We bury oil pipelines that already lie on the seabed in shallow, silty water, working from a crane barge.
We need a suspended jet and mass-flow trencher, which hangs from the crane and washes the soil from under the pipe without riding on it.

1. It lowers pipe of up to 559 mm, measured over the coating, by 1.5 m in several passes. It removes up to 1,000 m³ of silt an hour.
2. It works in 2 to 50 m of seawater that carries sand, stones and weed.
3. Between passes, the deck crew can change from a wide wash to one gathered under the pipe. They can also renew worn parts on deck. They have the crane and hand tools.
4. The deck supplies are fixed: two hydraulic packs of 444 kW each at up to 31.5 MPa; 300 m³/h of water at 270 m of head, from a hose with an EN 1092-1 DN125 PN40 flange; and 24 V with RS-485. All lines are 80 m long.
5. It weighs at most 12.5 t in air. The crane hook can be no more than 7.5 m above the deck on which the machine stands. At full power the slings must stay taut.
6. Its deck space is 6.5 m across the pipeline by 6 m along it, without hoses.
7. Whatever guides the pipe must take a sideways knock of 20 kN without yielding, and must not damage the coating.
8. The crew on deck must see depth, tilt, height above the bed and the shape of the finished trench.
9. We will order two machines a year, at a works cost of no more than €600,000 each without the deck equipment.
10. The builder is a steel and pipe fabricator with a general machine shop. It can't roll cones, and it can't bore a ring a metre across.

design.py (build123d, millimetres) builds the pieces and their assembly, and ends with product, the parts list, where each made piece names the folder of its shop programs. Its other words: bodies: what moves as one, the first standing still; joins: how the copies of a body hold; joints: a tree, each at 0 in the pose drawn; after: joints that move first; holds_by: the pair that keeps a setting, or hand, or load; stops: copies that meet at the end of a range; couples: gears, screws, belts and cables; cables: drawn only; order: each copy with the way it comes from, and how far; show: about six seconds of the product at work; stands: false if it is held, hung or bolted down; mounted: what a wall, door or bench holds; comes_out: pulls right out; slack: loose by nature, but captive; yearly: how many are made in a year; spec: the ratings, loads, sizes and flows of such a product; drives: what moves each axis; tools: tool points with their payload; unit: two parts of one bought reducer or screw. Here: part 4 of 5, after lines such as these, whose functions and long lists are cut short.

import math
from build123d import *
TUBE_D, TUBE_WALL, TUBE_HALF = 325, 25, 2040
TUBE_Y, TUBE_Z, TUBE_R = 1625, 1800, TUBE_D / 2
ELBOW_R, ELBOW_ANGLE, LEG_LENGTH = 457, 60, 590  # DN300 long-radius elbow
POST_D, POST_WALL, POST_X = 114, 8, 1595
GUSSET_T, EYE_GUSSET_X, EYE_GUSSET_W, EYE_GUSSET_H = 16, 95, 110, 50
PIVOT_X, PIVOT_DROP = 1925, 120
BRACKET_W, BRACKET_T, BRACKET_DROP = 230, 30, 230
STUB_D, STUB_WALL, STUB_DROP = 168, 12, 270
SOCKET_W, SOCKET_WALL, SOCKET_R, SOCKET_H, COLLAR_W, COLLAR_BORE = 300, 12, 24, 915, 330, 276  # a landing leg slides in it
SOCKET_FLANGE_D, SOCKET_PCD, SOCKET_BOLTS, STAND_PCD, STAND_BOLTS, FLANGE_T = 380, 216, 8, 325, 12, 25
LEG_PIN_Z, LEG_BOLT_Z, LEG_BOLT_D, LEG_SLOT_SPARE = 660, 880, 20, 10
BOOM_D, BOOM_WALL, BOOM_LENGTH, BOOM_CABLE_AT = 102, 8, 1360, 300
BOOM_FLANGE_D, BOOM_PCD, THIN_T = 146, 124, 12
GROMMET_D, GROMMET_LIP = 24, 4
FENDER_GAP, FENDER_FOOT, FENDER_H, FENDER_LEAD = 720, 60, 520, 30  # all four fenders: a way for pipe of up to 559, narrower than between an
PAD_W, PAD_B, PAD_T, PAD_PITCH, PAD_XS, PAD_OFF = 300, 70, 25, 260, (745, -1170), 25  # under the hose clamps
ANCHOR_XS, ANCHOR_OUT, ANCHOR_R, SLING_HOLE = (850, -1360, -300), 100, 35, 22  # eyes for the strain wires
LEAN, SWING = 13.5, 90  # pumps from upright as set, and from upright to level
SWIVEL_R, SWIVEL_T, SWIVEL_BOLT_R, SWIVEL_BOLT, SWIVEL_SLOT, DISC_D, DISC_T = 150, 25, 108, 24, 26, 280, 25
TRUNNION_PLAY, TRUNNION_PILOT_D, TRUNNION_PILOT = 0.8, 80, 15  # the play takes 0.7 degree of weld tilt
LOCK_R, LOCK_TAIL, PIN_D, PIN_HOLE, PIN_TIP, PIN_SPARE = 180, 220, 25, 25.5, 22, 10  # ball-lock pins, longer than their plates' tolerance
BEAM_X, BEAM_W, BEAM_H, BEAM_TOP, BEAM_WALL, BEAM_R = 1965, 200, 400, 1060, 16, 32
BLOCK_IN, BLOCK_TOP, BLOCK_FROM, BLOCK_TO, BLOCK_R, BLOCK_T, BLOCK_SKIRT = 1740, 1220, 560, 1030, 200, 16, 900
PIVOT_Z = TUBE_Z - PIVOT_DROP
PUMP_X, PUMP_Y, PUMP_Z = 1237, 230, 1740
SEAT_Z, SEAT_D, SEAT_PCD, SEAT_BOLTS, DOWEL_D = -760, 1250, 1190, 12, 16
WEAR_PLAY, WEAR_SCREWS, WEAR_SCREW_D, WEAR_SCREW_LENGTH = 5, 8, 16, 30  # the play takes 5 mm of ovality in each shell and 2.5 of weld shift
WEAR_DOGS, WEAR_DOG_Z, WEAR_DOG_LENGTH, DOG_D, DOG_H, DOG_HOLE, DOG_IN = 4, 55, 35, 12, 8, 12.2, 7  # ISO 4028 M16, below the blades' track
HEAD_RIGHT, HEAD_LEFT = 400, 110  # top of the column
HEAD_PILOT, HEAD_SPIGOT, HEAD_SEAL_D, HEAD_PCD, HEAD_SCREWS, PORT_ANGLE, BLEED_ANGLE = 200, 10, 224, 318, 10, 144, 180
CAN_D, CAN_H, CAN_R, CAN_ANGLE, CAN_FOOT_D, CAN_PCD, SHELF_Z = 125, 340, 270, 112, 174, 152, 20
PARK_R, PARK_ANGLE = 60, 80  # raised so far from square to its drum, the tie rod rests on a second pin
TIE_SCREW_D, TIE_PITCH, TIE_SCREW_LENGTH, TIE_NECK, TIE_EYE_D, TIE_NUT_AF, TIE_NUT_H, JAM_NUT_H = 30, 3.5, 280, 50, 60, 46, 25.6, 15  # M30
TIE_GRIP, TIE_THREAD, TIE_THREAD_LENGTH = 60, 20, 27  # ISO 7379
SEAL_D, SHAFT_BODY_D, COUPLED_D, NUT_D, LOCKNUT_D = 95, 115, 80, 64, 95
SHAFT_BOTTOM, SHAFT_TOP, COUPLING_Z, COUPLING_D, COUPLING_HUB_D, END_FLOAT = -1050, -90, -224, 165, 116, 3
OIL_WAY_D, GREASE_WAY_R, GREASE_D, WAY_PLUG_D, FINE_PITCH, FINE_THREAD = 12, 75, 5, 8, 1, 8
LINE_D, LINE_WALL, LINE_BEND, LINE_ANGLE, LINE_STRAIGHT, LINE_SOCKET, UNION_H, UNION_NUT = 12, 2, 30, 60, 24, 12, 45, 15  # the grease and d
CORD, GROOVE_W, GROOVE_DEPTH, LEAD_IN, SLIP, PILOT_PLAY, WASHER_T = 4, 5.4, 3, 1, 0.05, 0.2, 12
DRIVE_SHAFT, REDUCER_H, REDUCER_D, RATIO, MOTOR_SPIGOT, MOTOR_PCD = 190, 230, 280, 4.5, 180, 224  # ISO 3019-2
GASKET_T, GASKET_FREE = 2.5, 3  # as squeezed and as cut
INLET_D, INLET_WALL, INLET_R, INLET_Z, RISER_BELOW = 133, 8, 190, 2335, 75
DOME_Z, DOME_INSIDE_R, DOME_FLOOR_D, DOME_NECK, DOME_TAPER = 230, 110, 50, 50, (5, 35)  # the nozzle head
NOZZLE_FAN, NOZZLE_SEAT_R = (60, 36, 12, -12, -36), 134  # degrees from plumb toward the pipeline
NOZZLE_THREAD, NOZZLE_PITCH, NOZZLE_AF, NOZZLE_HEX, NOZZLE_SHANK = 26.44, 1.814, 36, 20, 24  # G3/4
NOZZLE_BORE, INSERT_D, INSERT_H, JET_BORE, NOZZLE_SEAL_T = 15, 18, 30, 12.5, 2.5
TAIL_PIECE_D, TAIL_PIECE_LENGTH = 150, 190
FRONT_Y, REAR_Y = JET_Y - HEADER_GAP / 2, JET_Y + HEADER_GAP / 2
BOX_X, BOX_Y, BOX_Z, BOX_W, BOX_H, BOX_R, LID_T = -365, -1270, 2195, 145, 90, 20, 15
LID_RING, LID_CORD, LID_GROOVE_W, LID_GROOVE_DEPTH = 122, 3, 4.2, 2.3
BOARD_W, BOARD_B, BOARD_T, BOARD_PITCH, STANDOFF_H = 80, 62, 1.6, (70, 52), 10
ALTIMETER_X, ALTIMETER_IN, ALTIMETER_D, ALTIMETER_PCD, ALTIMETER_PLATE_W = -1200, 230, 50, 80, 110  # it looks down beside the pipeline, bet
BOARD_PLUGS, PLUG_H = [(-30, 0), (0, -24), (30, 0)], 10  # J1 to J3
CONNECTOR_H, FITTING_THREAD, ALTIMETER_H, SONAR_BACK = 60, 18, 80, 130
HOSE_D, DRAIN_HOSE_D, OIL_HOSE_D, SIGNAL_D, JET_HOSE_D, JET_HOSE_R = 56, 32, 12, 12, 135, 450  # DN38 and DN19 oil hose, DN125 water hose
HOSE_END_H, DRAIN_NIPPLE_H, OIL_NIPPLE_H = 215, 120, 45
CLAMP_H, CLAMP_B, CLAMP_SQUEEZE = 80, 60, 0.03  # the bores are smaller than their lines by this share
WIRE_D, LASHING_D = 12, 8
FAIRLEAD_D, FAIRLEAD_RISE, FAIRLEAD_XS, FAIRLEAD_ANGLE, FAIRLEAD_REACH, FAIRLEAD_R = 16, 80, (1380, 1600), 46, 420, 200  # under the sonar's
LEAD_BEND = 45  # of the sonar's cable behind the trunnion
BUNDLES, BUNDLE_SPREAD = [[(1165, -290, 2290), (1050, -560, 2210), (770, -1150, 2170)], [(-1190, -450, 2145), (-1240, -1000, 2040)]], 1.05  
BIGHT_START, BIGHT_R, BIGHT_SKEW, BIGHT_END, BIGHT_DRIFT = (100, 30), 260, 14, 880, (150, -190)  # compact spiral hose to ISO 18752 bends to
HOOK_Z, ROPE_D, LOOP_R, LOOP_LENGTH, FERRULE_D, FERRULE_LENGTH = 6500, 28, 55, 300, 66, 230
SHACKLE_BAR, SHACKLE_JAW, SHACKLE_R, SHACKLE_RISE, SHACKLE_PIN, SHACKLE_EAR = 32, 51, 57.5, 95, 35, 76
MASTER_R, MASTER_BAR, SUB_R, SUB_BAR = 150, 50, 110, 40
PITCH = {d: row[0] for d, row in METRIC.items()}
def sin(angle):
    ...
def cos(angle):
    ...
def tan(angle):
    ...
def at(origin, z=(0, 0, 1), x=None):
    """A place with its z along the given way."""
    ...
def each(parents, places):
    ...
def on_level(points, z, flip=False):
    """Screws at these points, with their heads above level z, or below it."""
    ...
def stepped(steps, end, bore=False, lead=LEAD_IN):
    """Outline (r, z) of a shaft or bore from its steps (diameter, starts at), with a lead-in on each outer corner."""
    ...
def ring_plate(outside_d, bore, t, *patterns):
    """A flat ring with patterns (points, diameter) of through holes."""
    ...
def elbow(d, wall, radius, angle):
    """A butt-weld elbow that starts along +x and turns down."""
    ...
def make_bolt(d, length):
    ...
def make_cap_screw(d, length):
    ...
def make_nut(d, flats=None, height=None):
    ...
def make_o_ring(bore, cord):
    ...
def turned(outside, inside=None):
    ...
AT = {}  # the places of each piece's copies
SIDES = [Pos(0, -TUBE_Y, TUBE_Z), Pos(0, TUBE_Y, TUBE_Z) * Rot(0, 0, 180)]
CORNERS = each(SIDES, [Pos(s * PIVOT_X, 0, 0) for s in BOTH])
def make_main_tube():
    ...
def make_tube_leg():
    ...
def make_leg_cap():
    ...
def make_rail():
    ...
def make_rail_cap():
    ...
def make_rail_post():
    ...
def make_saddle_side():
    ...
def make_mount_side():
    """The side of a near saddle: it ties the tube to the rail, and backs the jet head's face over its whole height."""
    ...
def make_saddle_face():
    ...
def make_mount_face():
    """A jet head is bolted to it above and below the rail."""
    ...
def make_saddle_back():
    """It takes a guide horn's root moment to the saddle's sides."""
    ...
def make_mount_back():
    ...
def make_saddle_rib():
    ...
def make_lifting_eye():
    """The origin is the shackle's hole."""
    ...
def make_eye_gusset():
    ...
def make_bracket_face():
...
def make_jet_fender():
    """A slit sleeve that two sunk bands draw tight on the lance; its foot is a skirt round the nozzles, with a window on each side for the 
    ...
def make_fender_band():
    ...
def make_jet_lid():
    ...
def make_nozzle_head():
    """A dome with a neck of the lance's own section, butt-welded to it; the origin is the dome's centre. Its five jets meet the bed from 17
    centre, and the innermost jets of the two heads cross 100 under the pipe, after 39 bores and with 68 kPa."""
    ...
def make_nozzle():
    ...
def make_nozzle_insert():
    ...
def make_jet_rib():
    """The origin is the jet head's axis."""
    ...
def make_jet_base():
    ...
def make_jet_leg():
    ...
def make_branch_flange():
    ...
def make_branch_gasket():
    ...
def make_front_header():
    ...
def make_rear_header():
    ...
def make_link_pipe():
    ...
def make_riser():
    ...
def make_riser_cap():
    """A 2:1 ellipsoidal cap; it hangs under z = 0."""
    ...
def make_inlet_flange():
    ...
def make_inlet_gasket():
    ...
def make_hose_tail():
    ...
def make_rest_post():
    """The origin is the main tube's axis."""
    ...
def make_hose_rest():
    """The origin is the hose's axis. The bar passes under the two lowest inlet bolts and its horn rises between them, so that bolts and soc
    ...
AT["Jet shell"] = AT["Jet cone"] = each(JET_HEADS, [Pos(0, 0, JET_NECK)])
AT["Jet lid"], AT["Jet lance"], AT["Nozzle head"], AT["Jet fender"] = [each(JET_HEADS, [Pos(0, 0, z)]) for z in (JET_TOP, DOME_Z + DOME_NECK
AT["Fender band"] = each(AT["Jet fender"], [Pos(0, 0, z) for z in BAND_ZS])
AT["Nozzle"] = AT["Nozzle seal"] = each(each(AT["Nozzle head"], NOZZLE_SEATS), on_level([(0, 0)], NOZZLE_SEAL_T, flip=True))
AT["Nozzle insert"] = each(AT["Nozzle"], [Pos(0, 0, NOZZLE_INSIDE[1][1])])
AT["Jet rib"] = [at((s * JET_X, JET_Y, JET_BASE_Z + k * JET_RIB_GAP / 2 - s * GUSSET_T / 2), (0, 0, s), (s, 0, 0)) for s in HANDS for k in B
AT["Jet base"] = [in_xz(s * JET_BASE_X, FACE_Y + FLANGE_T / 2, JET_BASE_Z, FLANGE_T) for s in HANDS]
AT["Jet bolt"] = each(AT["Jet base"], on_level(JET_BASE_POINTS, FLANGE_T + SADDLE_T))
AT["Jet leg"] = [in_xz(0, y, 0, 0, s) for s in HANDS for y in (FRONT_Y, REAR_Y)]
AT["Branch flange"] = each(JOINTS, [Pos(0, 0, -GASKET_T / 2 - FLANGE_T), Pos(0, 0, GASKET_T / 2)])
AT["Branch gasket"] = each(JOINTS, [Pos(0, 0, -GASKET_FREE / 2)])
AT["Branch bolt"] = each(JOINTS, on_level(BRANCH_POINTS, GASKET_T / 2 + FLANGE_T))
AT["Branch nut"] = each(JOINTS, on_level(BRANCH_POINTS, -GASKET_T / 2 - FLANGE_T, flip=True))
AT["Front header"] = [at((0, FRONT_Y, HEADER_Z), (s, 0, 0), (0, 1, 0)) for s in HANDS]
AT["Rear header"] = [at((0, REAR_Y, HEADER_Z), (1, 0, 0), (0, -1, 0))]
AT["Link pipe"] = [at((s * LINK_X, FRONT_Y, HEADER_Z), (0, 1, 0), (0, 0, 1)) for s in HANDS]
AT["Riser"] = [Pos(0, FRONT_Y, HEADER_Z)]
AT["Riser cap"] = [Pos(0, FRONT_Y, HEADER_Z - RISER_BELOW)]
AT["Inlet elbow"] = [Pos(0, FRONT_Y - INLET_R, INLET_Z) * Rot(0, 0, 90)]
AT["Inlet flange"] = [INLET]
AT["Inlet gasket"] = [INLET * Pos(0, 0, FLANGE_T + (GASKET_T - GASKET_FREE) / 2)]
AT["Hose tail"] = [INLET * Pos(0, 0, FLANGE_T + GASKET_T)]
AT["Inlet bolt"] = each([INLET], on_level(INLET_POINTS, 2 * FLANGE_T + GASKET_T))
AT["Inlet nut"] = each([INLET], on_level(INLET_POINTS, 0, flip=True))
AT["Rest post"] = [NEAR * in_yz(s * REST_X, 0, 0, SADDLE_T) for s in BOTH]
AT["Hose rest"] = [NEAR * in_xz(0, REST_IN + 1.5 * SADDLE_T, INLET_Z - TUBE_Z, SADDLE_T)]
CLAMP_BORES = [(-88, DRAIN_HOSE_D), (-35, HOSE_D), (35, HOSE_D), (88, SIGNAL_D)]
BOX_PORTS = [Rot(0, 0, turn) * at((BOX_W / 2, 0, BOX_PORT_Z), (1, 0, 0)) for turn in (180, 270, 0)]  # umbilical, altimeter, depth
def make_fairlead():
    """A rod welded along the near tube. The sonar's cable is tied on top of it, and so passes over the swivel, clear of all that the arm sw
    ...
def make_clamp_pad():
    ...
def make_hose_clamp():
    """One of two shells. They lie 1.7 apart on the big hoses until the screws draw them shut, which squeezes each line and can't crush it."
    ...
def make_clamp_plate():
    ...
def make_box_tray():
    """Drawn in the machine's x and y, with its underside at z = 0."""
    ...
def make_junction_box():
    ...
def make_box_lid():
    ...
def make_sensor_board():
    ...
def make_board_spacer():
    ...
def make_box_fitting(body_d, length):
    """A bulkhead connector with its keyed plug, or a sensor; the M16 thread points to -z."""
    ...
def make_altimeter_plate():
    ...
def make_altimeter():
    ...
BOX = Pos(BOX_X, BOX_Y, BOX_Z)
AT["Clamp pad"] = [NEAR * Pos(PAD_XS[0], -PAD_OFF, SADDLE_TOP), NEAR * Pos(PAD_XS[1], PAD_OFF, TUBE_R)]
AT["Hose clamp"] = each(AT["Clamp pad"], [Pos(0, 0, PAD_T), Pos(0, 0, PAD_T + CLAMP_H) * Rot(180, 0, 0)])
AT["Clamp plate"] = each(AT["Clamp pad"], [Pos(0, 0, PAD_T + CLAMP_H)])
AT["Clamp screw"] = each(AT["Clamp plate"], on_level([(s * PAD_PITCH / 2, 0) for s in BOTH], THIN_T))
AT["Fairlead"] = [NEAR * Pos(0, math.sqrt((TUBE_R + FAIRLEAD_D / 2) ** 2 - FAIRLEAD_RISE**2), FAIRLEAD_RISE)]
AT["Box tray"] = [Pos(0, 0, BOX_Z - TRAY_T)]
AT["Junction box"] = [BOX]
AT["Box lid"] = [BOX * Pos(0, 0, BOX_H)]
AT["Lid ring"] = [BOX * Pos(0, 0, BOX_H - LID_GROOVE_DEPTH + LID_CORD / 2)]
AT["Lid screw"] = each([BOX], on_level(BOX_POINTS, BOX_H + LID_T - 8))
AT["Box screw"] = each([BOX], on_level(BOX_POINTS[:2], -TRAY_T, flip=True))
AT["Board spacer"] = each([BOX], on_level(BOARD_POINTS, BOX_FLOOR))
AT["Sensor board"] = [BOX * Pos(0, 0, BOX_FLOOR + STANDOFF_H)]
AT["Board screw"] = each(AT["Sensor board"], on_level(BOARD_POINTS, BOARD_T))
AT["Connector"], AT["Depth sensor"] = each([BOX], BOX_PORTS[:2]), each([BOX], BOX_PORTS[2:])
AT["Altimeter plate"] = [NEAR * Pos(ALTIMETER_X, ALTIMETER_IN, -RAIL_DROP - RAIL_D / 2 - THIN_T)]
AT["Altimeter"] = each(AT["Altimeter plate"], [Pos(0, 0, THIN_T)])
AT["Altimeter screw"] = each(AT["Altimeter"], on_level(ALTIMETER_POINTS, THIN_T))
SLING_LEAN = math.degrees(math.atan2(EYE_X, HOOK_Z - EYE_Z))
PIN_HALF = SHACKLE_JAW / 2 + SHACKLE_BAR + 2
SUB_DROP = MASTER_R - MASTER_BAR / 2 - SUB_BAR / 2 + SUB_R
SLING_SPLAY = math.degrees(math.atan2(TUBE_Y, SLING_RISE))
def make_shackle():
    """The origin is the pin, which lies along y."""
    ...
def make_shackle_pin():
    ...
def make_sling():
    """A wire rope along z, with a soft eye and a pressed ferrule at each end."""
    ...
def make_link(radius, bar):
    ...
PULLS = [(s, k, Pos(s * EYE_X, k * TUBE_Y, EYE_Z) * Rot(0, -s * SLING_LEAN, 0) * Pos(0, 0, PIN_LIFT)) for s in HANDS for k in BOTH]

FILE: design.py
AT["Shackle"] = [pull for s, k, pull in PULLS]
AT["Shackle pin"] = [pull * at((0, k * PIN_HALF, 0), (0, k, 0)) for s, k, pull in PULLS]
AT["Shackle nut"] = [pull * at((0, -k * PIN_HALF, 0), (0, -k, 0)) for s, k, pull in PULLS]
AT["Sling"] = [pull * Pos(0, 0, SHACKLE_RISE) * Rot(k * SLING_SPLAY, 0, 0) for s, k, pull in PULLS]
AT["Sub link"] = [Pos(0, 0, HOOK_Z) * Rot(0, -s * SLING_LEAN, 0) * at((0, 0, -SUB_DROP), (1, 0, 0)) for s in HANDS]
AT["Master link"] = [at((0, 0, HOOK_Z), (0, 1, 0))]


def copies(name, piece):
    return [place * piece for place in AT[name]]


if __name__ == "__main__":
    assembly = Compound(children=[
        *copies("Main tube", make_main_tube()),  # Main tube
        *copies("Tube elbow", elbow(TUBE_D, TUBE_WALL, ELBOW_R, ELBOW_ANGLE)),  # Tube elbow
        *copies("Tube leg", make_tube_leg()),  # Tube leg
        *copies("Leg cap", make_leg_cap()),  # Leg cap
        *copies("Rail", make_rail()),  # Rail
        *copies("Rail cap", make_rail_cap()),  # Rail cap
        *copies("Rail post", make_rail_post()),  # Rail post
        *copies("Saddle side", make_saddle_side()),  # Saddle side
        *copies("Saddle face", make_saddle_face()),  # Saddle face
        *copies("Mount side", make_mount_side()),  # Mount side
        *copies("Mount face", make_mount_face()),  # Mount face
        *copies("Saddle back", make_saddle_back()),  # Saddle back
        *copies("Mount back", make_mount_back()),  # Mount back
        *copies("Saddle rib", make_saddle_rib()),  # Saddle rib
        *copies("Lifting eye", make_lifting_eye()),  # Lifting eye
        *copies("Eye gusset", make_eye_gusset()),  # Eye gusset
        *copies("Bracket face", make_bracket_face()),  # Bracket face
        *copies("Bracket gusset", make_bracket_gusset()),  # Bracket gusset
        *copies("Trunnion", make_trunnion()),  # Trunnion
        *copies("Swivel flange", make_swivel_flange()),  # Swivel flange
        *copies("Socket stub", make_socket_stub()),  # Socket stub
        *copies("Socket flange", make_socket_flange()),  # Socket flange
        *copies("Socket lid", make_socket_lid()),  # Socket lid
        *copies("Socket", make_socket()),  # Socket
        *copies("Socket collar", make_socket_collar()),  # Socket collar
        *copies("Socket bolt", make_bolt(16, 35)),  # Socket bolt
        *copies("Landing leg", make_landing_leg()),  # Landing leg
        *copies("Skid shoe", make_skid_shoe()),  # Skid shoe
        *copies("Leg bolt", make_bolt(LEG_BOLT_D, 25)),  # Leg bolt
        *copies("Leg pin", ball_lock_pin(SOCKET_W)),  # Leg pin
        *copies("Anchor eye", make_anchor_eye()),  # Anchor eye
        *copies("Bow stub", make_bow_stub()),  # Bow stub
        *copies("Bow flange", make_bow_flange()),  # Bow flange
        *copies("Bow", make_bow()),  # Bow
        *copies("Bow bolt", make_bolt(16, 60)),  # Bow bolt
        *copies("Bow nut", make_nut(16)),  # Bow nut
        *copies("Boom", make_boom()),  # Boom
        *copies("Boom flange", make_boom_flange()),  # Boom flange
        *copies("Boom brace", make_boom_brace()),  # Boom brace
        *copies("Guide horn", make_guide_horn()),  # Guide horn
        *copies("Left horn", make_left_horn()),  # Left horn
        *copies("Horn cap", make_horn_cap()),  # Horn cap
        *copies("Boom grommet", make_boom_grommet()),  # Boom grommet
        *copies("Fender", make_fender()),  # Fender
        *copies("Fender screw", make_cap_screw(12, 220)),  # Fender screw
        *copies("Fender nut", make_nut(12)),  # Fender nut
        *copies("Sonar", make_sonar()),  # Sonar
        *copies("Sonar head", make_sonar_head()),  # Sonar head
        *copies("Sonar screw", make_cap_screw(8, 20)),  # Sonar screw
        *copies("Cross beam", make_cross_beam()),  # Cross beam
        *copies("Cradle arm", make_cradle_arm()),  # Cradle arm
        *copies("Swivel bush", make_swivel_bush()),  # Swivel bush
        *copies("Clamp disc", make_clamp_disc()),  # Clamp disc
        *copies("Swivel bolt", make_bolt(SWIVEL_BOLT, 140)),  # Swivel bolt
        *copies("Swivel washer", ring_plate(44, 25, 4)),  # Swivel washer
        *copies("Swivel nut", make_nut(SWIVEL_BOLT)),  # Swivel nut
        *copies("Lock pin", ball_lock_pin(SWIVEL_GRIP)),  # Lock pin
        *copies("Deck", make_deck()),  # Deck
        *copies("Deck cheek", make_deck_cheek()),  # Deck cheek
        *copies("Block end", make_block_end()),  # Block end
        *copies("Block side", make_block_side()),  # Block side
        *copies("Block top", make_block_top()),  # Block top
        *copies("Stay screw", make_stay_screw()),  # Stay screw
        *copies("Jack nut", make_jack_nut()),  # Jack nut
        *copies("Stay nut", make_nut(24)),  # Stay nut
        *copies("Anode", make_anode()),  # Anode
        *copies("Anode bolt", make_bolt(12, 20)),  # Anode bolt
        *copies("Deck dowel", turned(stepped([(DOWEL_D, 0)], 45))),  # Deck dowel
        *copies("Deck bolt", make_bolt(20, 50)),  # Deck bolt
        *copies("Drum cone", make_drum_cone()),  # Drum cone
        *copies("Drum rim", make_drum_rim()),  # Drum rim
        *copies("Drum ring", make_drum_ring()),  # Drum ring
        *copies("Drum rib", make_drum_rib()),  # Drum rib
        *copies("Screen bar", make_screen_bar()),  # Screen bar
        *copies("Mesh panel", make_mesh_panel()),  # Mesh panel
        *copies("Seat flange", make_seat_flange()),  # Seat flange
        *copies("Casing", make_casing()),  # Casing
        *copies("Wear ring", make_wear_ring()),  # Wear ring
        *copies("Casing flange", make_casing_flange()),  # Casing flange
        *copies("Wear screw", make_set_screw(WEAR_SCREW_D, WEAR_SCREW_LENGTH)),  # Wear screw
        *copies("Wear dog", make_set_screw(WEAR_SCREW_D, WEAR_DOG_LENGTH, dog=True)),  # Wear dog
        *copies("Wear nut", make_nut(WEAR_SCREW_D, height=8)),  # Wear nut
        *copies("Long column", make_long_column()),  # Long column
        *copies("Short column", make_short_column()),  # Short column
        *copies("Foot ring", make_foot_ring()),  # Foot ring
        *copies("Head ring", make_head_ring()),  # Head ring
        *copies("Oil nipple", make_nipple(PORT_D, OIL_NIPPLE_H)),  # Oil nipple
        *copies("Bleed plug", make_set_screw(PORT_D, PLUG_LENGTH)),  # Bleed plug
        *copies("Head seal", make_o_ring(HEAD_SEAL_D, CORD)),  # Head seal

        *copies("Screen", make_screen()),  # Screen
        *copies("Screen bolt", make_bolt(10, 16)),  # Screen bolt
        *copies("Can shelf", make_can_shelf()),  # Can shelf
        *copies("Compensator", make_compensator()),  # Compensator
        *copies("Can screw", make_cap_screw(8, 20)),  # Can screw
        *copies("Tie lug", make_tie_lug()),  # Tie lug
        *copies("Outlet flange", make_outlet_flange()),  # Outlet flange
        *copies("Outlet bolt", make_bolt(20, 45)),  # Outlet bolt
        *copies("Outlet cone", make_outlet_cone()),  # Outlet cone
        *copies("Tail cone", make_tail_cone()),  # Tail cone
        *copies("Right vane", make_right_vane()),  # Right vane
        *copies("Left vane", make_left_vane()),  # Left vane
        *copies("Tie rod", make_tie_rod()),  # Tie rod
        *copies("Tie eye", make_tie_eye()),  # Tie eye
        *copies("Left tie eye", make_tie_eye()),  # Left tie eye
        *copies("Barrel nut", make_nut(TIE_SCREW_D, TIE_NUT_AF, TIE_NUT_H)),  # Barrel nut
        *copies("Left barrel nut", make_nut(TIE_SCREW_D, TIE_NUT_AF, TIE_NUT_H)),  # Left barrel nut
        *copies("Jam nut", make_nut(TIE_SCREW_D, TIE_NUT_AF, JAM_NUT_H)),  # Jam nut
        *copies("Park pin", ball_lock_pin(TIE_GRIP)),  # Park pin
        *copies("Tie pin", ball_lock_pin(TIE_GRIP)),  # Tie pin
        *copies("Tie bolt", make_tie_bolt()),  # Tie bolt
        *copies("Tie nut", make_nut(TIE_THREAD)),  # Tie nut
        *copies("Pump shaft", make_pump_shaft()),  # Pump shaft
        *copies("Bearing housing", make_bearing_housing()),  # Bearing housing
        *copies("Bearing cap", make_bearing_cap()),  # Bearing cap
        *copies("Bearing shim", make_bearing_shim()),  # Bearing shim
        *copies("Seal housing", make_seal_housing()),  # Seal housing
        *copies("Way plug", make_set_screw(WAY_PLUG_D, FINE_THREAD)),  # Way plug
        *copies("Gland union", make_line_union()),  # Gland union
        *copies("Service line", make_service_line()),  # Service line
        *copies("Block union", make_line_union()),  # Block union
        *copies("Service block", make_service_block()),  # Service block
        *copies("Service screw", make_cap_screw(8, 30)),  # Service screw
        *copies("Sump plug", make_set_screw(PORT_D, PLUG_LENGTH)),  # Sump plug
        *copies("Grease nipple", make_grease_nipple()),  # Grease nipple
        *copies("Seal sleeve", make_seal_sleeve()),  # Seal sleeve
        *copies("Coupling hub", make_coupling_hub()),  # Coupling hub
        *copies("Coupling", coupling_sleeve(HEAD_LEFT)),  # Coupling
        *copies("Long coupling", coupling_sleeve(HEAD_RIGHT)),  # Long coupling
        *copies("Set screw", make_set_screw(GRUB_D, GRUB_LENGTH)),  # Set screw
        *copies("Hub key", make_key()),  # Hub key
        *copies("Coupling key", make_key()),  # Coupling key
        *copies("Roller outer", make_roller_outer()),  # Roller outer
        *copies("Roller inner", make_roller_inner()),  # Roller inner
        *copies("Taper cup", make_taper_cup()),  # Taper cup
        *copies("Taper cone", make_taper_cone()),  # Taper cone
        *copies("Locknut", make_locknut()),  # Locknut
        *copies("Seal seat", make_seal_seat()),  # Seal seat
        *copies("Seal head", make_seal_head()),  # Seal head
        *copies("Lip seal", make_lip_seal()),  # Lip seal
        *copies("Housing ring", make_o_ring(HOUSING_GROOVE[0], CORD)),  # Housing ring
        *copies("Gland ring", make_o_ring(GLAND_GROOVE[0], CORD)),  # Gland ring
        *copies("Housing screw", make_cap_screw(12, 45)),  # Housing screw
        *copies("Cap screw", make_cap_screw(10, 30)),  # Cap screw
        *copies("Gland screw", make_cap_screw(10, 45)),  # Gland screw
        *copies("Right impeller", make_right_impeller()),  # Right impeller
        *copies("Left impeller", make_left_impeller()),  # Left impeller
        *copies("Hub washer", make_hub_washer()),  # Hub washer
        *copies("Hub nut", make_nut(NUT_D, 95, 32)),  # Hub nut
        *copies("Radial motor", make_radial_motor()),  # Radial motor
        *copies("Radial rotor", make_radial_rotor()),  # Radial rotor
        *copies("Radial screw", make_cap_screw(16, 200)),  # Radial screw
        *copies("Reducer case", make_reducer_case()),  # Reducer case
        *copies("Reducer carrier", make_reducer_carrier()),  # Reducer carrier
        *copies("Reducer sun", make_reducer_sun()),  # Reducer sun
        *copies("Reducer screw", make_cap_screw(16, 50)),  # Reducer screw
        *copies("Reducer plug", make_set_screw(PORT_D, PLUG_LENGTH)),  # Reducer plug
        *copies("Axial motor", make_axial_motor()),  # Axial motor
        *copies("Axial rotor", make_axial_rotor()),  # Axial rotor
        *copies("Axial bolt", make_bolt(16, 45)),  # Axial bolt
        *copies("Hose end", make_hose_end()),  # Hose end
        *copies("Port screw", make_cap_screw(12, 45)),  # Port screw
        *copies("Drain nipple", make_nipple(DRAIN_D, DRAIN_NIPPLE_H)),  # Drain nipple
        *copies("Jet shell", make_jet_shell()),  # Jet shell
        *copies("Jet cone", make_jet_cone()),  # Jet cone
        *copies("Jet lance", make_jet_lance()),  # Jet lance
        *copies("Jet fender", make_jet_fender()),  # Jet fender
        *copies("Fender band", make_fender_band()),  # Fender band
        *copies("Jet lid", make_jet_lid()),  # Jet lid
        *copies("Nozzle head", make_nozzle_head()),  # Nozzle head
        *copies("Nozzle", make_nozzle()),  # Nozzle
        *copies("Nozzle insert", make_nozzle_insert()),  # Nozzle insert
        *copies("Nozzle seal", ring_plate(35, 27, NOZZLE_SEAL_T)),  # Nozzle seal
        *copies("Jet rib", make_jet_rib()),  # Jet rib
        *copies("Jet base", make_jet_base()),  # Jet base
        *copies("Jet bolt", make_bolt(20, 45)),  # Jet bolt
        *copies("Jet leg", make_jet_leg()),  # Jet leg
        *copies("Branch flange", make_branch_flange()),  # Branch flange
        *copies("Branch gasket", make_branch_gasket()),  # Branch gasket
        *copies("Branch bolt", make_bolt(16, 70)),  # Branch bolt
        *copies("Branch nut", make_nut(16)),  # Branch nut
        *copies("Front header", make_front_header()),  # Front header
        *copies("Rear header", make_rear_header()),  # Rear header
        *copies("Link pipe", make_link_pipe()),  # Link pipe
        *copies("Riser", make_riser()),  # Riser
        *copies("Riser cap", make_riser_cap()),  # Riser cap
        *copies("Inlet elbow", elbow(INLET_D, INLET_WALL, INLET_R, 90)),  # Inlet elbow
        *copies("Inlet flange", make_inlet_flange()),  # Inlet flange
        *copies("Inlet gasket", make_inlet_gasket()),  # Inlet gasket
        *copies("Hose tail", make_hose_tail()),  # Hose tail
        *copies("Inlet bolt", make_bolt(24, 80)),  # Inlet bolt
        *copies("Inlet nut", make_nut(24)),  # Inlet nut
        *copies("Rest post", make_rest_post()),  # Rest post
        *copies("Hose rest", make_hose_rest()),  # Hose rest
        *copies("Clamp pad", make_clamp_pad()),  # Clamp pad
        *copies("Hose clamp", make_hose_clamp()),  # Hose clamp
        *copies("Clamp plate", make_clamp_plate()),  # Clamp plate
        *copies("Clamp screw", make_cap_screw(12, 110)),  # Clamp screw
        *copies("Fairlead", make_fairlead()),  # Fairlead
        *copies("Box tray", make_box_tray()),  # Box tray
        *copies("Junction box", make_junction_box()),  # Junction box
        *copies("Box lid", make_box_lid()),  # Box lid
        *copies("Lid ring", make_o_ring(LID_RING, LID_CORD)),  # Lid ring
        *copies("Lid screw", make_cap_screw(8, 20)),  # Lid screw
        *copies("Box screw", make_cap_screw(8, 20)),  # Box screw
        *copies("Board spacer", make_board_spacer()),  # Board spacer
        *copies("Sensor board", make_sensor_board()),  # Sensor board
        *copies("Board screw", make_cap_screw(3, 16)),  # Board screw
        *copies("Connector", make_box_fitting(22, CONNECTOR_H)),  # Connector
        *copies("Depth sensor", make_box_fitting(24, 45)),  # Depth sensor
        *copies("Altimeter plate", make_altimeter_plate()),  # Altimeter plate
        *copies("Altimeter", make_altimeter()),  # Altimeter
        *copies("Altimeter screw", make_cap_screw(8, 20)),  # Altimeter screw
        *copies("Shackle", make_shackle()),  # Shackle
        *copies("Shackle pin", make_shackle_pin()),  # Shackle pin
        *copies("Shackle nut", make_nut(SHACKLE_PIN, 50, 24)),  # Shackle nut
        *copies("Sling", make_sling()),  # Sling
        *copies("Sub link", make_link(SUB_R, SUB_BAR)),  # Sub link
        *copies("Master link", make_link(MASTER_R, MASTER_BAR)),  # Master link
    ])


# ================================================================ the product
ORANGE, STEEL, STAINLESS = "#cf4a20 paint", "structural steel S355", "stainless steel 316"
PUMP_AXES = [(s * sin(LEAN), 0, cos(LEAN)) for s in HANDS]
UP, DOWN = (0, 0, 1), (0, 0, -1)
JET_BAR, THRUST, KNOCK = 27, 28000, 20000  # 270 m of head; newtons at each pump, from 12,000 m3/h at 8.2 m/s; newtons on a jet head or a horn
REDUCER = "oil-filled subsea planetary reducer 4.5:1, 7 kN m, open to its mounting"
GEAR_COUPLING = "double-engagement crowned gear coupling 7.5 kN m, keyed bores 80, with a plain or a spacer sleeve"
LOCKS = [f"lock pin {k + 1}" for k in range(len(AT["Lock pin"]))]
LEG_SLIDES, LEG_PINS = [[f"{name} {k + 1}" for k in range(len(CORNERS))] for name in ("leg", "leg pin")]
TIE_DRAWN, LOCK_DRAWN, LEG_DRAWN = [grip + PIN_SPARE + PIN_TIP + 8 for grip in (TIE_GRIP, SWIVEL_GRIP, SOCKET_W)]
TIE_RAISED, TIE_TURNS = PARK_ANGLE + LEAN, 360 * TIE_GROWTH / TIE_PITCH
LINE_PATH = [(-75, 0, -28), (0, 0, -400)]
# A cradle is reset on deck, with the machine on its shoes. First the tie rod is unpinned, swung up against the left drum's rim and parked on its second pin, so that nobody
# stands between the cradles. Then the crane takes the ears of the cradle's cheeks (23 kN), the lock pins are drawn and the swivel bolts are slackened.
# For the level setting the hose clamp is opened too, and the bight pays out the 650 mm of hose that the swing takes.
DRAWN = {"tie pin": TIE_DRAWN, **dict.fromkeys(LOCKS, LOCK_DRAWN)}


def made(names, material=STEEL, finish=ORANGE, **more):
    return {name: {"folder": name.lower().replace(" ", "_"), "material": material, "finish": finish, **more} for name in names.split(", ")}


def bought(names, what, material=STAINLESS, finish="stainless steel", **more):
    return {name: {"bought": what, "material": material, "finish": finish, **more} for name in names.split(", ")}


def thread(male, d, pitch, place, depth):
    """A thread from a place, against its z."""
    return {"male": male, "d": d, "pitch": pitch, "from": tuple(place.position), "to": tuple((place * Pos(0, 0, -depth)).position)}


def port_threads(face):
    screws = each(each([face], MAIN_PORTS), on_level(PORT_POINTS, 0))
    return [thread(False, 12, PITCH[12], place, PORT_DEPTH + 4) for place in screws] + [thread(False, DRAIN_D, 1.5, face * DRAIN_PORT, PORT_DEPTH)]


def named(names, k=0, parts=1):
    """The copies of these pieces; with parts, the k-th of so many equal shares of each."""
    return [f"{name}-{i + 1}" for name in names.split(", ") for i in range(len(AT[name])) if i * parts // len(AT[name]) == k]


def numbered(name, *numbers):
    return [f"{name}-{i}" for i in numbers]


def joined(these, those, parts=1, how="weld"):
    """Within each share, every copy of these is joined to every copy of those. Welds are MAG fillet or butt welds."""
    return [[a, b, how] for k in range(parts) for a in named(these, k, parts) for b in named(those, k, parts)]


def way_of(place, own=UP):
    return tuple(round(v, 6) for v in (place * Pos(*own)).position - place.position)


def place_of(copy):
    name, number = copy.rsplit("-", 1)
    return AT[name][int(number) - 1]


def put(some, travel=0, way=None, own=UP):
    """Steps that bring these copies from a way of the machine, or each from a way of its own."""
    ways = {}
    for copy in some:
        ways.setdefault(way or way_of(place_of(copy), own), []).append(copy)
    return [{"put": batch, "from": w, "travel": travel} if travel else {"put": batch} for w, batch in ways.items()]


def group(name, steps):
    return [{"group": name, "steps": steps}]


def bring(name, travel=0, way=UP):
    return put(["@" + name], travel, way)


def side_frame(k):
    of, inward, outward = lambda names: named(names, k, 2), way_of(SIDES[k], (0, 1, 0)), way_of(SIDES[k], (0, -1, 0))
    sides, faces, backs = [named(f"{('Mount', 'Saddle')[k]} {plate}") for plate in ("side", "face", "back")]
    left_out, left_in, right_in, right_out = sides
    steps = (
        put(of("Main tube")) + put([left_in], 1600, own=DOWN) + put([right_in], 1600) + put([left_out], 1200, own=DOWN) + put([right_out], 1200)
        + put(of("Saddle rib"), 100, UP) + put(faces, 50, inward) + put(backs, 50, outward)
        + put(of("Bracket gusset"), 300, (0, inward[1], -1)) + put(of("Socket stub"), 200, DOWN) + put(of("Socket flange"), 50, DOWN) + put(of("Bracket face"), 50, inward)
        + put(of("Trunnion"), 50, inward) + put(of("Swivel flange"), 150, inward)
        + put(of("Rail post"), 400, DOWN) + put(of("Rail"), 300, DOWN) + put(of("Rail cap"), 40)
        + put(of("Lifting eye"), 200, UP) + put(of("Eye gusset"), 200, UP)
        + put(of("Tube elbow"), 400, own=(1, 0, 0)) + put(of("Tube leg"), 100) + put(of("Leg cap"), 40) + put(of("Bow stub"), 300) + put(of("Bow flange")[::2], 40))
    if k == 0:
        return (steps + put(named("Clamp pad, Rest post, Fairlead"), 200, UP) + put(named("Hose rest"), 120, UP) + put(named("Box tray"), 200, UP)
                + put(named("Altimeter plate"), 100, DOWN) + put(named("Anchor eye"), 100, (0, -1, -1)))
    return steps + put(named("Boom, Guide horn, Left horn"), 200, outward) + put(named("Boom flange, Horn cap"), 40) + put(named("Boom brace"), 300, (0, 1, -1))


def cradle(k):
    of, s = lambda names: named(names, k, 2), HANDS[k]
    return (
        put(of("Cross beam")) + put(of("Jack nut"), 30) + put(of("Deck cheek"), 700, UP) + put(of("Deck"), 1700, (-s, 0, 0)) + put(of("Block side"), 200, UP) + put(of("Block end"), 400, UP)
        + put(of("Block top"), 50, UP) + put(of("Cradle arm"), 60) + put(of("Clamp disc"), 40) + put(of("Swivel bush"), 100, own=DOWN) + put(of("Deck dowel"), 50))

def pump(k):
    of, hand, up = lambda names: named(names, k, 2), ("Right", "Left")[k], PUMP_AXES[k]
    down, tag = tuple(-v for v in up), hand.lower()
    cups, cones, keys = of("Taper cup"), of("Taper cone"), of("Coupling key")
    coupling_hub = lambda n, way: put([keys[n]], 40, own=(1, 0, 0)) + put([of("Coupling hub")[n]], 150, way) + put([of("Set screw")[n]], 30)
    steps = (
        group(f"{tag} column", put(named(("Long column", "Short column")[k])) + put(of("Foot ring"), 50, down) + put(of("Head ring"), 50, up))
        + group(f"{tag} body", put(of("Seat flange")) + put(of("Casing"), 50, down) + put(of("Casing flange"), 50, down) + put(of("Drum rib"), 50, up)
                + put(of("Mesh panel"), 800, up) + put(of("Drum ring"), 500, up) + bring(f"{tag} column", 1100, up) + put(of("Drum cone"), 900, up)
                + put(of("Drum rim"), 450, up) + put(of("Screen bar"), 450, up) + put(of("Tie lug"), 200, own=(1, 0, 0)) + put(of("Can shelf"), 420, up))
        + group(f"{tag} outlet", put(of("Tail cone")) + put(named(f"{hand} vane"), 300, own=(1, 0, 0)) + put(of("Outlet cone"), 400, down) + put(of("Outlet flange"), 100, up))
        + group(f"{tag} gland", put(of("Seal housing")) + put(of("Way plug, Gland union"), 20) + put(of("Seal seat"), 100, up) + put(of("Lip seal"), 30, down) + put(of("Gland ring"), 30, up))
        + group(f"{tag} cartridge", put(of("Pump shaft")) + put(of("Roller outer, Roller inner"), 360, down) + put(of("Bearing housing"), 700, up)
                + put([cups[0], cones[0]], 250, up) + put([cups[1], cones[1]], 220, up) + put(of("Locknut"), 180, up) + put(of("Bearing shim"), 180, up) + put(of("Bearing cap"), 180, up) + put(of("Cap screw"), 40)
                + put(of("Seal head"), 330, down) + bring(f"{tag} gland", 330, down) + put(of("Gland screw"), 55) + put(of("Seal sleeve"), 230, down) + put(of("Housing ring"), 650, up)
                + put(of("Hub key"), 40, own=(1, 0, 0)) + coupling_hub(0, up)))
    # The service lines are laid through the mesh first and stand back while the cartridge goes in; their blocks are pushed on from outside.
    lines = [{"put": [tube], "path": [way_of(place_of(tube), move) for move in LINE_PATH]} for tube in of("Service line")]
    cartridge = {**bring(f"{tag} cartridge", 1000, down)[0], "aside": {tube: way_of(place_of(tube), (2 * LINE_SOCKET, 0, 0)) for tube in of("Service line")}}
    blocks = [step for block in of("Service block") for step in bring(block.lower(), 60, way_of(place_of(block)))]
    for block, union, end in zip(of("Service block"), of("Block union"), of("Sump plug, Grease nipple")):
        steps += group(block.lower(), put([block]) + put([union, end], 20))
    if k == 0:
        steps += group("right drive", put(named("Radial motor, Radial rotor")) + coupling_hub(1, down))
        drive = put(named("Long coupling"), 650, up) + bring("right drive", 360, up) + put(named("Radial screw"), 210)
    else:
        steps += group("reducer", put(named("Reducer case, Reducer carrier, Reducer sun")) + put(named("Reducer plug"), 25) + coupling_hub(1, down))
        drive = (put(named("Coupling"), 360, up) + bring("reducer", 360, up) + put(named("Reducer screw"), 60) + put(named("Axial motor, Axial rotor"), 100, up)
                 + outward(named("Axial bolt"), 48, AT["Axial motor"]))
    return steps + group(f"{tag} pump", bring(f"{tag} body") + put(of("Wear ring"), 300, down) + lines + [cartridge]
                         + put(of("Housing screw"), 55) + blocks + outward(of("Service screw"), 35, PUMPS[k:k + 1]) + put(named(f"{hand} impeller"), 300, down) + put(of("Hub washer"), 80, down) + put(of("Hub nut"), 70, down)
                         + put(of("Wear screw"), 40) + put(of("Wear dog"), 40) + put(of("Wear nut"), 25) + bring(f"{tag} outlet", 100, down) + put(of("Outlet bolt"), 50) + put(of("Head seal"), 30, up) + drive
                         + put(of("Screen"), 700, own=(0, 1, 0)) + put(of("Screen bolt"), 25) + put(of("Compensator"), 50) + put(of("Can screw"), 30) + put(of("Oil nipple, Bleed plug"), 25)
                         + put(of("Hose end"), 30) + round_pipe(of("Port screw"), 50, AT["Hose end"], (0, 1, 0), 50) + put(of("Drain nipple"), 25))


def jet_head(k):
    of, s = lambda names: named(names, k, 2), HANDS[k]
    return (
        put(of("Jet shell")) + put(of("Jet rib"), 200, (0, -1, 0)) + put(of("Jet base"), 50, (0, -1, 0)) + put(of("Jet cone"), 50, DOWN) + put(of("Jet lance"), 50, DOWN)
        + put(of("Nozzle head"), 50, DOWN) + put(of("Jet lid"), 50)
        + put(of("Jet leg"), 50, UP) + put(of("Branch flange")[1::2], 50, (-s, 0, 0)) + [step for nozzle in of("Nozzle") for step in bring(nozzle.lower(), 40, way_of(place_of(nozzle), DOWN))]
        + put(of("Jet fender"), FENDER_H, DOWN) + [{"put": of("Fender band"), "in_place": "wound"}])


def nearest(copy, flanges):
    """The flange that a fastener belongs to, and the fastener's place seen from there."""
    flange = min(flanges, key=lambda place: (place.position - place_of(copy).position).length)
    return flange, (flange.inverse() * place_of(copy)).position


def outward(some, travel, flanges):
    """Fasteners that leave along their axis, then pass straight out from their flange's axis."""
    steps = []
    for copy in some:
        flange, seat = nearest(copy, flanges)
        steps.append({"put": [copy], "path": [way_of(place_of(copy), (0, 0, travel)), way_of(flange, (2 * seat.X, 2 * seat.Y, 0))]})
    return steps


def round_pipe(some, travel, flanges, side, clear, out=None):
    """Fasteners that leave along their axis, step to the side of their pipe and pass out."""
    steps = []
    for copy in some:
        flange, seat = nearest(copy, flanges)
        now = seat.dot(Vector(side))
        aside = way_of(flange, tuple(Vector(side) * (math.copysign(clear, now) - now)))
        steps.append({"put": [copy], "path": [way_of(place_of(copy), (0, 0, travel)), aside, out or way_of(place_of(copy), (0, 0, 300))]})
    return steps


def line(body, place, z=0, way=1):
    """A cable's point and way, z along a place's axis."""
    return [body, tuple((place * Pos(0, 0, z)).position), way_of(place, (0, 0, way))]


def cable(d, finish, *stations):
    """Stations are (body, point, way); without a way, the cable runs on from the one before to the one after."""
    spans = [(Vector(b[1]) - Vector(a[1])).normalized() for a, b in zip(stations, stations[1:])]
    ways = [tuple((a + b).normalized()) for a, b in zip(spans[:1] + spans, spans + spans[-1:])]
    through = [[*station, way][:3] for station, way in zip(stations, ways)]
    return {"d": d, "finish": finish, "through": through}


def droop(x, y, z, radius, angles, skew=0):
    """Stations on a bend that starts toward -y and turns down, or by the skew toward +x."""
    return [line("frame", Pos(x, y, z) * Rot(0, -skew, 0) * Pos(0, 0, -radius) * Rot(a, 0, 0) * at((0, 0, radius), (0, -1, 0))) for a in angles]


def to_deck(k, bore):
    """Through a clamp's bore, over the near tube and down into the bight that rises to the barge."""
    x, y, z = (AT["Clamp plate"][k] * Pos(CLAMP_BORES[bore][0], 0, -CLAMP_H / 2)).position
    drift, hang = BIGHT_DRIFT[k], y - BIGHT_START[k] - BIGHT_R
    return [
        ("frame", (x, y + PAD_B, z), (0, -1, 0)), *droop(x, y - BIGHT_START[k], z, BIGHT_R, (0, 45, 90), BIGHT_SKEW),
        ("frame", (x + drift / 3 + 50, hang, (z + BIGHT_END - BIGHT_R) / 2)), ("frame", (x + drift, hang, BIGHT_END))]


def motor_hose(k, bore):
    """Bores 0, 1 and 2 carry the case drain, the pressure hose and the return hose."""
    body, across = ("right cradle", "left cradle")[k], CLAMP_BORES[bore][0]
    start = line(body, AT["Hose end"][2 * k + bore - 1], HOSE_END_H) if bore else line(body, AT["Drain nipple"][k], DRAIN_NIPPLE_H)
    spans = [(body if i < len(BUNDLES[k]) - 1 else "frame", (x + across * BUNDLE_SPREAD, y, z)) for i, (x, y, z) in enumerate(BUNDLES[k])]
    return cable(CLAMP_BORES[bore][1], "black rubber", start, *spans, *to_deck(k, bore))


def lashing(first, last, station):
    """A turn of rope round the lines that lie side by side from the first to the last, at one of their stations."""
    (body, start, way), end, depth = first["through"][station], last["through"][station][1], max(first["d"], last["d"], HOSE_D)
    along = Plane(origin=start, z_dir=way)
    across = along.to_local_coords(Vector(end))
    place, reach = along.location * Rot(0, 0, math.degrees(math.atan2(across.Y, across.X))), math.hypot(across.X, across.Y)
    bows = [((depth - first["d"]) / 2, 90), (reach - (depth - last["d"]) / 2, -90)]
    turn = [place * Pos(x, 0, 0) * Rot(0, 0, begin + angle) * at(((depth + LASHING_D) / 2, 0, 0), (0, 1, 0)) for x, begin in bows for angle in (0, 90, 180)]
    return cable(LASHING_D, "#5a564c plastic", *[line(body, point) for point in (*turn, turn[0] * Pos(0, LASHING_D, 0))])


def strain_wire(k, end):
    """From its soft eye through an anchor eye to the lines that are lashed to it."""
    hole = (AT["Anchor eye"][k] * Pos(-ANCHOR_OUT, -ANCHOR_OUT, GUSSET_T / 2)).position
    way, side = (Vector(end) - hole).normalized(), Vector(4 * WIRE_D, 0, 0)
    out = Vector(0, way.Y, way.Z).normalized()
    eye = [(hole + out * 170 + side / 8, -out), (hole + out * side.X + side, -out), (hole, -side.normalized()), (hole + out * side.X - side, out), (hole + out * 170 - side / 8, out)]
    return cable(WIRE_D, "#2b2926 paint", *[("frame", tuple(point), tuple(heading)) for point, heading in eye], ("frame", end))


def oil_hose(k):
    body, around = ("right cradle", "left cradle")[k], lambda angle, r, z: tuple((PUMPS[k] * Rot(0, 0, angle) * Pos(r, 0, z)).position)
    top = max(SHELF_Z + THIN_T + CAN_H, (HEAD_RIGHT, HEAD_LEFT)[k] + 60)
    return cable(
        OIL_HOSE_D, "black rubber", line(body, AT["Compensator"][k], CAN_H), (body, around((CAN_ANGLE + PORT_ANGLE) / 2, CAN_R + 15, top + 62)),
        (body, around(PORT_ANGLE, CAN_R + 20, top - 10), way_of(PUMPS[k], DOWN)),
        line(body, AT["Oil nipple"][k], OIL_NIPPLE_H, -1))


def pigtail(port, plug):
    return cable(4, "grey plastic", line("frame", BOX * port, -FITTING_THREAD, -1), line("frame", AT["Sensor board"][0] * Pos(*plug), BOARD_T + PLUG_H, -1))


# The sonar's cable hangs from the fairlead's tip, above the pivot's axis, in a loop to the right cradle. It leaves the cradle on that axis, through the far trunnion's bore,
# and goes on under the bracket to the rail. So neither arm crosses it, and no setting draws on it: the far loop keeps its length, and the near one has 100 of slack at its longest.
ON_FAIRLEAD, BEHIND_TRUNNION = AT["Fairlead"][0] * Pos(0, 0, (FAIRLEAD_D + SIGNAL_D) / 2), TUBE_Y - TUBE_R - BRACKET_T + TRUNNION_PILOT + LEAD_BEND
FAIRLEAD_BEND = ON_FAIRLEAD * Pos(FAIRLEAD_XS[1] - FAIRLEAD_R * tan(FAIRLEAD_ANGLE / 2), FAIRLEAD_R, 0)
ON_BLOCK, ON_BEAM, AFT = BLOCK_TOP + BLOCK_T + SIGNAL_D / 2, BEAM_TOP + SIGNAL_D / 2, (0, 1, 0)
SONAR_LEAD = [
    ("frame", (900, -1480, 2065)), ("frame", (1100, -1450, 1950)), line("frame", ON_FAIRLEAD * at((FAIRLEAD_XS[0], 0, 0), (1, 0, 0))),
    *[line("frame", FAIRLEAD_BEND * Rot(0, 0, angle) * at((ahead, -FAIRLEAD_R, 0), (1, 0, 0)))
      for angle, ahead in ((0, 0), (FAIRLEAD_ANGLE, 0), (FAIRLEAD_ANGLE, FAIRLEAD_REACH - FAIRLEAD_R * tan(FAIRLEAD_ANGLE / 2)))],
    ("right cradle", (PIVOT_X, -1030, PIVOT_Z), DOWN), ("right cradle", (1850, -620, ON_BLOCK), AFT), ("right cradle", (1850, PUMP_Y - BLOCK_FROM, ON_BLOCK), AFT),
    ("right cradle", (PIVOT_X, PUMP_Y, ON_BEAM), AFT), ("right cradle", (PIVOT_X, PUMP_Y + BLOCK_FROM, ON_BLOCK), AFT), ("right cradle", (PIVOT_X, 1000, 1460), UP),
    *[line("frame", AT["Trunnion"][2], z, -1) for z in (TRUNNION_END, -TRUNNION_PILOT)],
    *[("frame", (PIVOT_X, BEHIND_TRUNNION, z), DOWN) for z in (PIVOT_Z - LEAD_BEND, TUBE_Z - (BRACKET_DROP + STUB_DROP) / 2 + LEAD_BEND)],
    *[("frame", (PIVOT_X - x, BEHIND_TRUNNION, TUBE_Z - (BRACKET_DROP + STUB_DROP) / 2), (-1, 0, 0)) for x in (LEAD_BEND, SOCKET_FLANGE_D / 2)],
    ("frame", (POST_X, 1555, 1450)), ("frame", (1300, 1545, 1270)),
    ("frame", (400, 1520, 1260)), ("frame", (110, 1560, 1360)), ("frame", (140, 1850, 1550)), ("frame", (140, TUBE_Y + BOOM_CABLE_AT, TUBE_Z - 90), UP),
    *[line("frame", AT["Boom grommet"][0], z, -1) for z in (GROMMET_LIP, -BOOM_WALL - GROMMET_LIP)],
    line("frame", BOOM * Pos(0, -25, 0), BOOM_CABLE_AT + 65), line("frame", AT["Sonar"][0], -SONAR_BACK)]
JET_HOSE = [*droop(0, FRONT_Y - INLET_R - FLANGE_T - GASKET_T - TAIL_PIECE_LENGTH, INLET_Z, JET_HOSE_R, (0, 25, 50, 75)), ("frame", (-110, -2110, 1620)), ("frame", (-300, -2250, 1280)), ("frame", (-480, -2470, 1020))]
BIGHT_ENDS = [Vector(to_deck(k, 1)[-1][1]) - Vector(CLAMP_BORES[1][0], 0, 0) for k in range(2)]
WIRE_ENDS = [*[tuple(end + Vector(0, HOSE_D / 2, 0)) for end in BIGHT_ENDS], tuple(Vector(JET_HOSE[-1][1]) + Vector(0, 0.6, -0.6) * JET_HOSE_D * 0.65)]

# Supplies, all from the deck, where the valves, filters, cooler and controls stand:
#   oil, up to 31.5 MPa, one 444 kW diesel for each pump motor, switched by its deck valve: a DN38 pressure hose, a DN38 return hose and a DN19 case drain
#     right: 485 L/min at 7.1 m/s; the motor takes 23.1 MPa and the 160 m of hose 3.3, so 26.4 MPa and 213 kW at the deck
#     left: 395 L/min at 5.8 m/s; the motor takes 28.1 MPa and the hose 2.3, so 30.4 MPa and 200 kW at the deck
#   water, 2.7 MPa, 300 m3/h from the 210 kW jet pump: the jet hose to the manifold and 10 nozzles of 12.5 mm (1,230 mm2)
#   24 V, 2 A, fused: the sonar's own cable (24 V, RS-485; its stepper driver is inside it), and the umbilical (24 V, RS-485) to plug J1 of the sensor board
#   on the board: fuse 0.5 A; a TVS array on the RS-485 pair at J1 and J2; 24 V and RS-485 to the altimeter at J2; the depth sensor's 4-20 mA loop at J3; 3.3 V, 30 mA for the controller and the tilt sensor
# The emergency stop on deck unloads the oil pumps, dumps the jet pressure and stops the diesels; the crane stays live. There are no brakes or encoders.
# Each bundle and the jet hose is lashed to a 12 mm strain wire, which takes its weight and the 8 kN of a 1 m/s current to an anchor eye, past clamps and fittings.
# Lines and wires run on for 80 m, and cable ties hold the thin ones to the frame; all end in the bight, and the ties aren't drawn
MOTOR_HOSES, WATER_HOSE = [[motor_hose(k, bore) for bore in range(3)] for k in range(2)], cable(JET_HOSE_D, "black rubber", *JET_HOSE)
STRAIN_WIRES = [strain_wire(k, end) for k, end in enumerate(WIRE_ENDS)]
CABLES = [
    *MOTOR_HOSES[0], *MOTOR_HOSES[1], *[oil_hose(k) for k in range(2)], WATER_HOSE,
    cable(SIGNAL_D, "#8a8578 plastic", *[(body, point, *[tuple(-v for v in w) for w in way]) for body, point, *way in reversed(to_deck(0, 3))], *SONAR_LEAD),
    cable(SIGNAL_D, "black rubber", line("frame", AT["Connector"][0], CONNECTOR_H), ("frame", (-850, -1300, 2160)), ("frame", (-1060, -1440, 2050)), *to_deck(1, 3)),
    cable(SIGNAL_D, "black rubber", line("frame", AT["Connector"][1], CONNECTOR_H), ("frame", (BOX_X + 10, -1475, 2160)), ("frame", (-370, -1440, 1920)),
          *[("frame", point) for point in ((-490, -1368, 1790), (-620, -1365, 1750), (-950, -1365, 1750), (-1130, -1372, 1620), (ALTIMETER_X + 5, -1390, 1420))],  # along the mount's face
          line("frame", AT["Altimeter"][0], ALTIMETER_H, -1)),
    *[pigtail(port, plug) for port, plug in zip(BOX_PORTS, BOARD_PLUGS)],
    *STRAIN_WIRES, *[lashing(drain, back, station) for (drain, pressure, back), bundle in zip(MOTOR_HOSES, BUNDLES) for station in (*range(1, len(bundle) + 1), -1)], lashing(WATER_HOSE, STRAIN_WIRES[-1], -1),
]
TIE_EYE_THREADS = [thread(True, TIE_SCREW_D, TIE_PITCH, Pos(0, 0, -TIE_NECK), TIE_SCREW_LENGTH - TIE_NECK)]

product = {
    "name": "Suspended jet and mass-flow pipeline trencher",
    "yearly": 2,
    "pieces": {
        **made("Main tube, Tube leg, Leg cap, Rail, Rail cap, Rail post, Saddle side, Saddle face, Mount side, Mount face, Mount back, Saddle back, Saddle rib, Lifting eye, Eye gusset"),
        **made("Bracket face, Bracket gusset, Swivel flange, Socket stub, Socket flange, Socket lid, Socket, Socket collar, Landing leg, Skid shoe, Bow stub, Bow flange, Bow"),
        **made("Boom, Boom flange, Boom brace, Guide horn, Left horn, Horn cap, Clamp pad, Clamp plate, Anchor eye, Box tray, Altimeter plate, Rest post, Hose rest, Fairlead"),
        **made("Cross beam, Cradle arm, Clamp disc, Deck, Deck cheek, Block end, Block side, Block top, Jack nut, Tie rod, Tie lug"),
        **made("Drum cone, Drum rim, Drum ring, Drum rib, Mesh panel, Seat flange, Casing, Casing flange, Long column, Short column, Foot ring, Head ring"),
        **made("Screen, Screen bar, Can shelf, Outlet flange, Outlet cone, Tail cone, Right vane, Left vane"),
        **made("Bearing housing", "cast steel"),
        **made("Jet shell, Jet lance, Jet lid, Jet rib, Jet base, Jet leg, Branch flange, Front header, Rear header, Link pipe, Riser, Inlet flange"),
        **made("Nozzle head", threads=[thread(False, NOZZLE_THREAD, NOZZLE_PITCH, seat, NOZZLE_SEAT_R - DOME_INSIDE_R) for seat in NOZZLE_SEATS]),
        **made("Nozzle", STAINLESS, "stainless steel", threads=[thread(True, NOZZLE_THREAD, NOZZLE_PITCH, Pos(0, 0, NOZZLE_SHANK), NOZZLE_SHANK - NOZZLE_RELIEF[2])]),
        **made("Pump shaft, Seal housing, Wear ring, Hub washer, Bearing shim, Service line", STAINLESS, "stainless steel"),
        **made("Trunnion, Junction box, Box lid, Service block", STAINLESS),
        **made("Bearing cap", STEEL, "blackened steel"),
        **made("Right impeller, Left impeller, Swivel bush", "phosphor bronze", "bronze"),
        **made("Branch gasket, Inlet gasket", "rubber NBR", "black rubber"),  # the sheet is fabric-reinforced for 40 bar
        **made("Sensor board", "FR4", "green"),
        **bought("Tube elbow", "butt-weld elbow DN300 325 x 25, long radius, 60 degrees", STEEL, ORANGE),
        **bought("Inlet elbow", "butt-weld elbow DN125 133 x 8, long radius, 90 degrees", STEEL, ORANGE),
        **bought("Riser cap", "butt-weld cap EN 10253-2 DN125 133 x 8", STEEL, ORANGE),
        **bought("Jet cone", "butt-weld concentric reducer DN400 x DN250, 406.4 x 12 to 273 x 16", STEEL, ORANGE),

        **bought("Coupling, Long coupling", GEAR_COUPLING, "alloy steel 42CrMo4", "blackened steel"),
        **bought("Coupling hub", GEAR_COUPLING, "alloy steel 42CrMo4", "blackened steel",
                 threads=[thread(False, GRUB_D, PITCH[GRUB_D], GRUB * Pos(0, 0, COUPLING_HUB_D / 2), (COUPLING_HUB_D - COUPLED_D) / 2)]),
        **bought("Radial motor", "subsea radial-piston hydraulic motor 1.0 L/rev 31.5 MPa 500 rpm with anti-cavitation valves", "ductile iron", "#17181a paint", grams=150000, threads=port_threads(RADIAL_PORTS)),
        **bought("Radial rotor", "subsea radial-piston hydraulic motor 1.0 L/rev 31.5 MPa 500 rpm with anti-cavitation valves", "alloy steel 42CrMo4", "steel", grams=50000),
        **bought("Axial motor", "subsea bent-axis hydraulic motor 180 cm3/rev 35 MPa with anti-cavitation valves", "ductile iron", ORANGE, grams=65000, threads=port_threads(AXIAL_PORTS)),
        **bought("Axial rotor", "subsea bent-axis hydraulic motor 180 cm3/rev 35 MPa with anti-cavitation valves", "alloy steel 42CrMo4", "steel", grams=10000),
        # The motors come with their shaft seals, and the reducer with the O-ring for its motor's spigot.
        **bought("Reducer case", REDUCER, "ductile iron", ORANGE, grams=65000,
                 threads=[*[thread(False, 16, PITCH[16], place, HEAD_THREAD) for place in on_level(MOTOR_POINTS, REDUCER_H)], thread(False, PORT_D, 1.5, REDUCER_PORT, PORT_THREAD)]),
        **bought("Reducer carrier", REDUCER, "case-hardening steel 16MnCr5", "steel", grams=35000),
        **bought("Reducer sun", REDUCER, "case-hardening steel 16MnCr5", "steel", grams=3000),
        **bought("Roller outer, Roller inner", "cylindrical roller bearing NU220 C3, 100 x 180 x 34", "bearing steel 100Cr6", "steel"),
        **bought("Taper cup, Taper cone", "taper roller bearing 30220, 100 x 180 x 37", "bearing steel 100Cr6", "steel"),
        **bought("Seal seat, Seal head", "mechanical face seal 95 mm, silicon carbide and NBR"),
        **bought("Lip seal", "rotary lip seal 95 x 120 x 12", "rubber NBR", "black rubber"),  # the room behind it is packed with grease
        **bought("Seal sleeve", "shaft wear sleeve 85 x 95 x 24, with a puller groove and a ground chromium oxide skin of 1200 HV"),
        **bought("Grease nipple", "grease nipple DIN 71412 A M14x1.5", threads=[thread(True, PORT_D, 1.5, Pos(), FINE_THREAD)]),
        **bought("Way plug", "taper socket plug DIN 906 M8x1", threads=[thread(True, WAY_PLUG_D, FINE_PITCH, Pos(), FINE_THREAD)]),
        **bought("Gland union, Block union", "long stud coupling ISO 8434-1 12 L, M14x1.5 taper, with cutting ring and nut", threads=[thread(True, PORT_D, 1.5, Pos(), 12)]),
        **bought("Boom grommet", "push-in cable grommet 24 x 12", "rubber NBR", "black rubber"),
        **bought("Housing ring, Head seal", "ORING 224x4", "rubber NBR", "black rubber"),
        **bought("Gland ring", "ORING 174x4", "rubber NBR", "black rubber"),
        **bought("Lid ring", "ORING 122x3", "rubber NBR", "black rubber"),
        **bought("Locknut", "self-locking bearing nut KM19, M95x2", "steel C45", "steel", threads=[thread(False, LOCKNUT_D, 2, Pos(0, 0, 17), 17)]),
        **bought("Hub nut", "self-locking thin nut M64x4", threads=[thread(False, NUT_D, 4, Pos(0, 0, 32), 32)]),
        **bought("Hub key", "parallel key DIN 6885 A 22 x 14 x 125"),
        **bought("Coupling key", "parallel key DIN 6885 A 22 x 14 x 125", "alloy steel 42CrMo4", "steel"),
        **bought("Compensator", "subsea oil compensator 3 L, 0.5 bar", STAINLESS, ORANGE, grams=12000),  # 70 L of oil swell by 2 L over 40 K
        **bought("Oil nipple", "hose nipple M14x1.5 taper, DN6", threads=[thread(True, PORT_D, 1.5, Pos(), 12)]),
        **bought("Bleed plug, Reducer plug, Sump plug", "taper socket plug DIN 906 M14x1.5", threads=[thread(True, PORT_D, 1.5, Pos(), PLUG_LENGTH)]),
        **bought("Drain nipple", "hose nipple M22x1.5 with its seal, DN19", threads=[thread(True, DRAIN_D, 1.5, Pos(), 12)]),
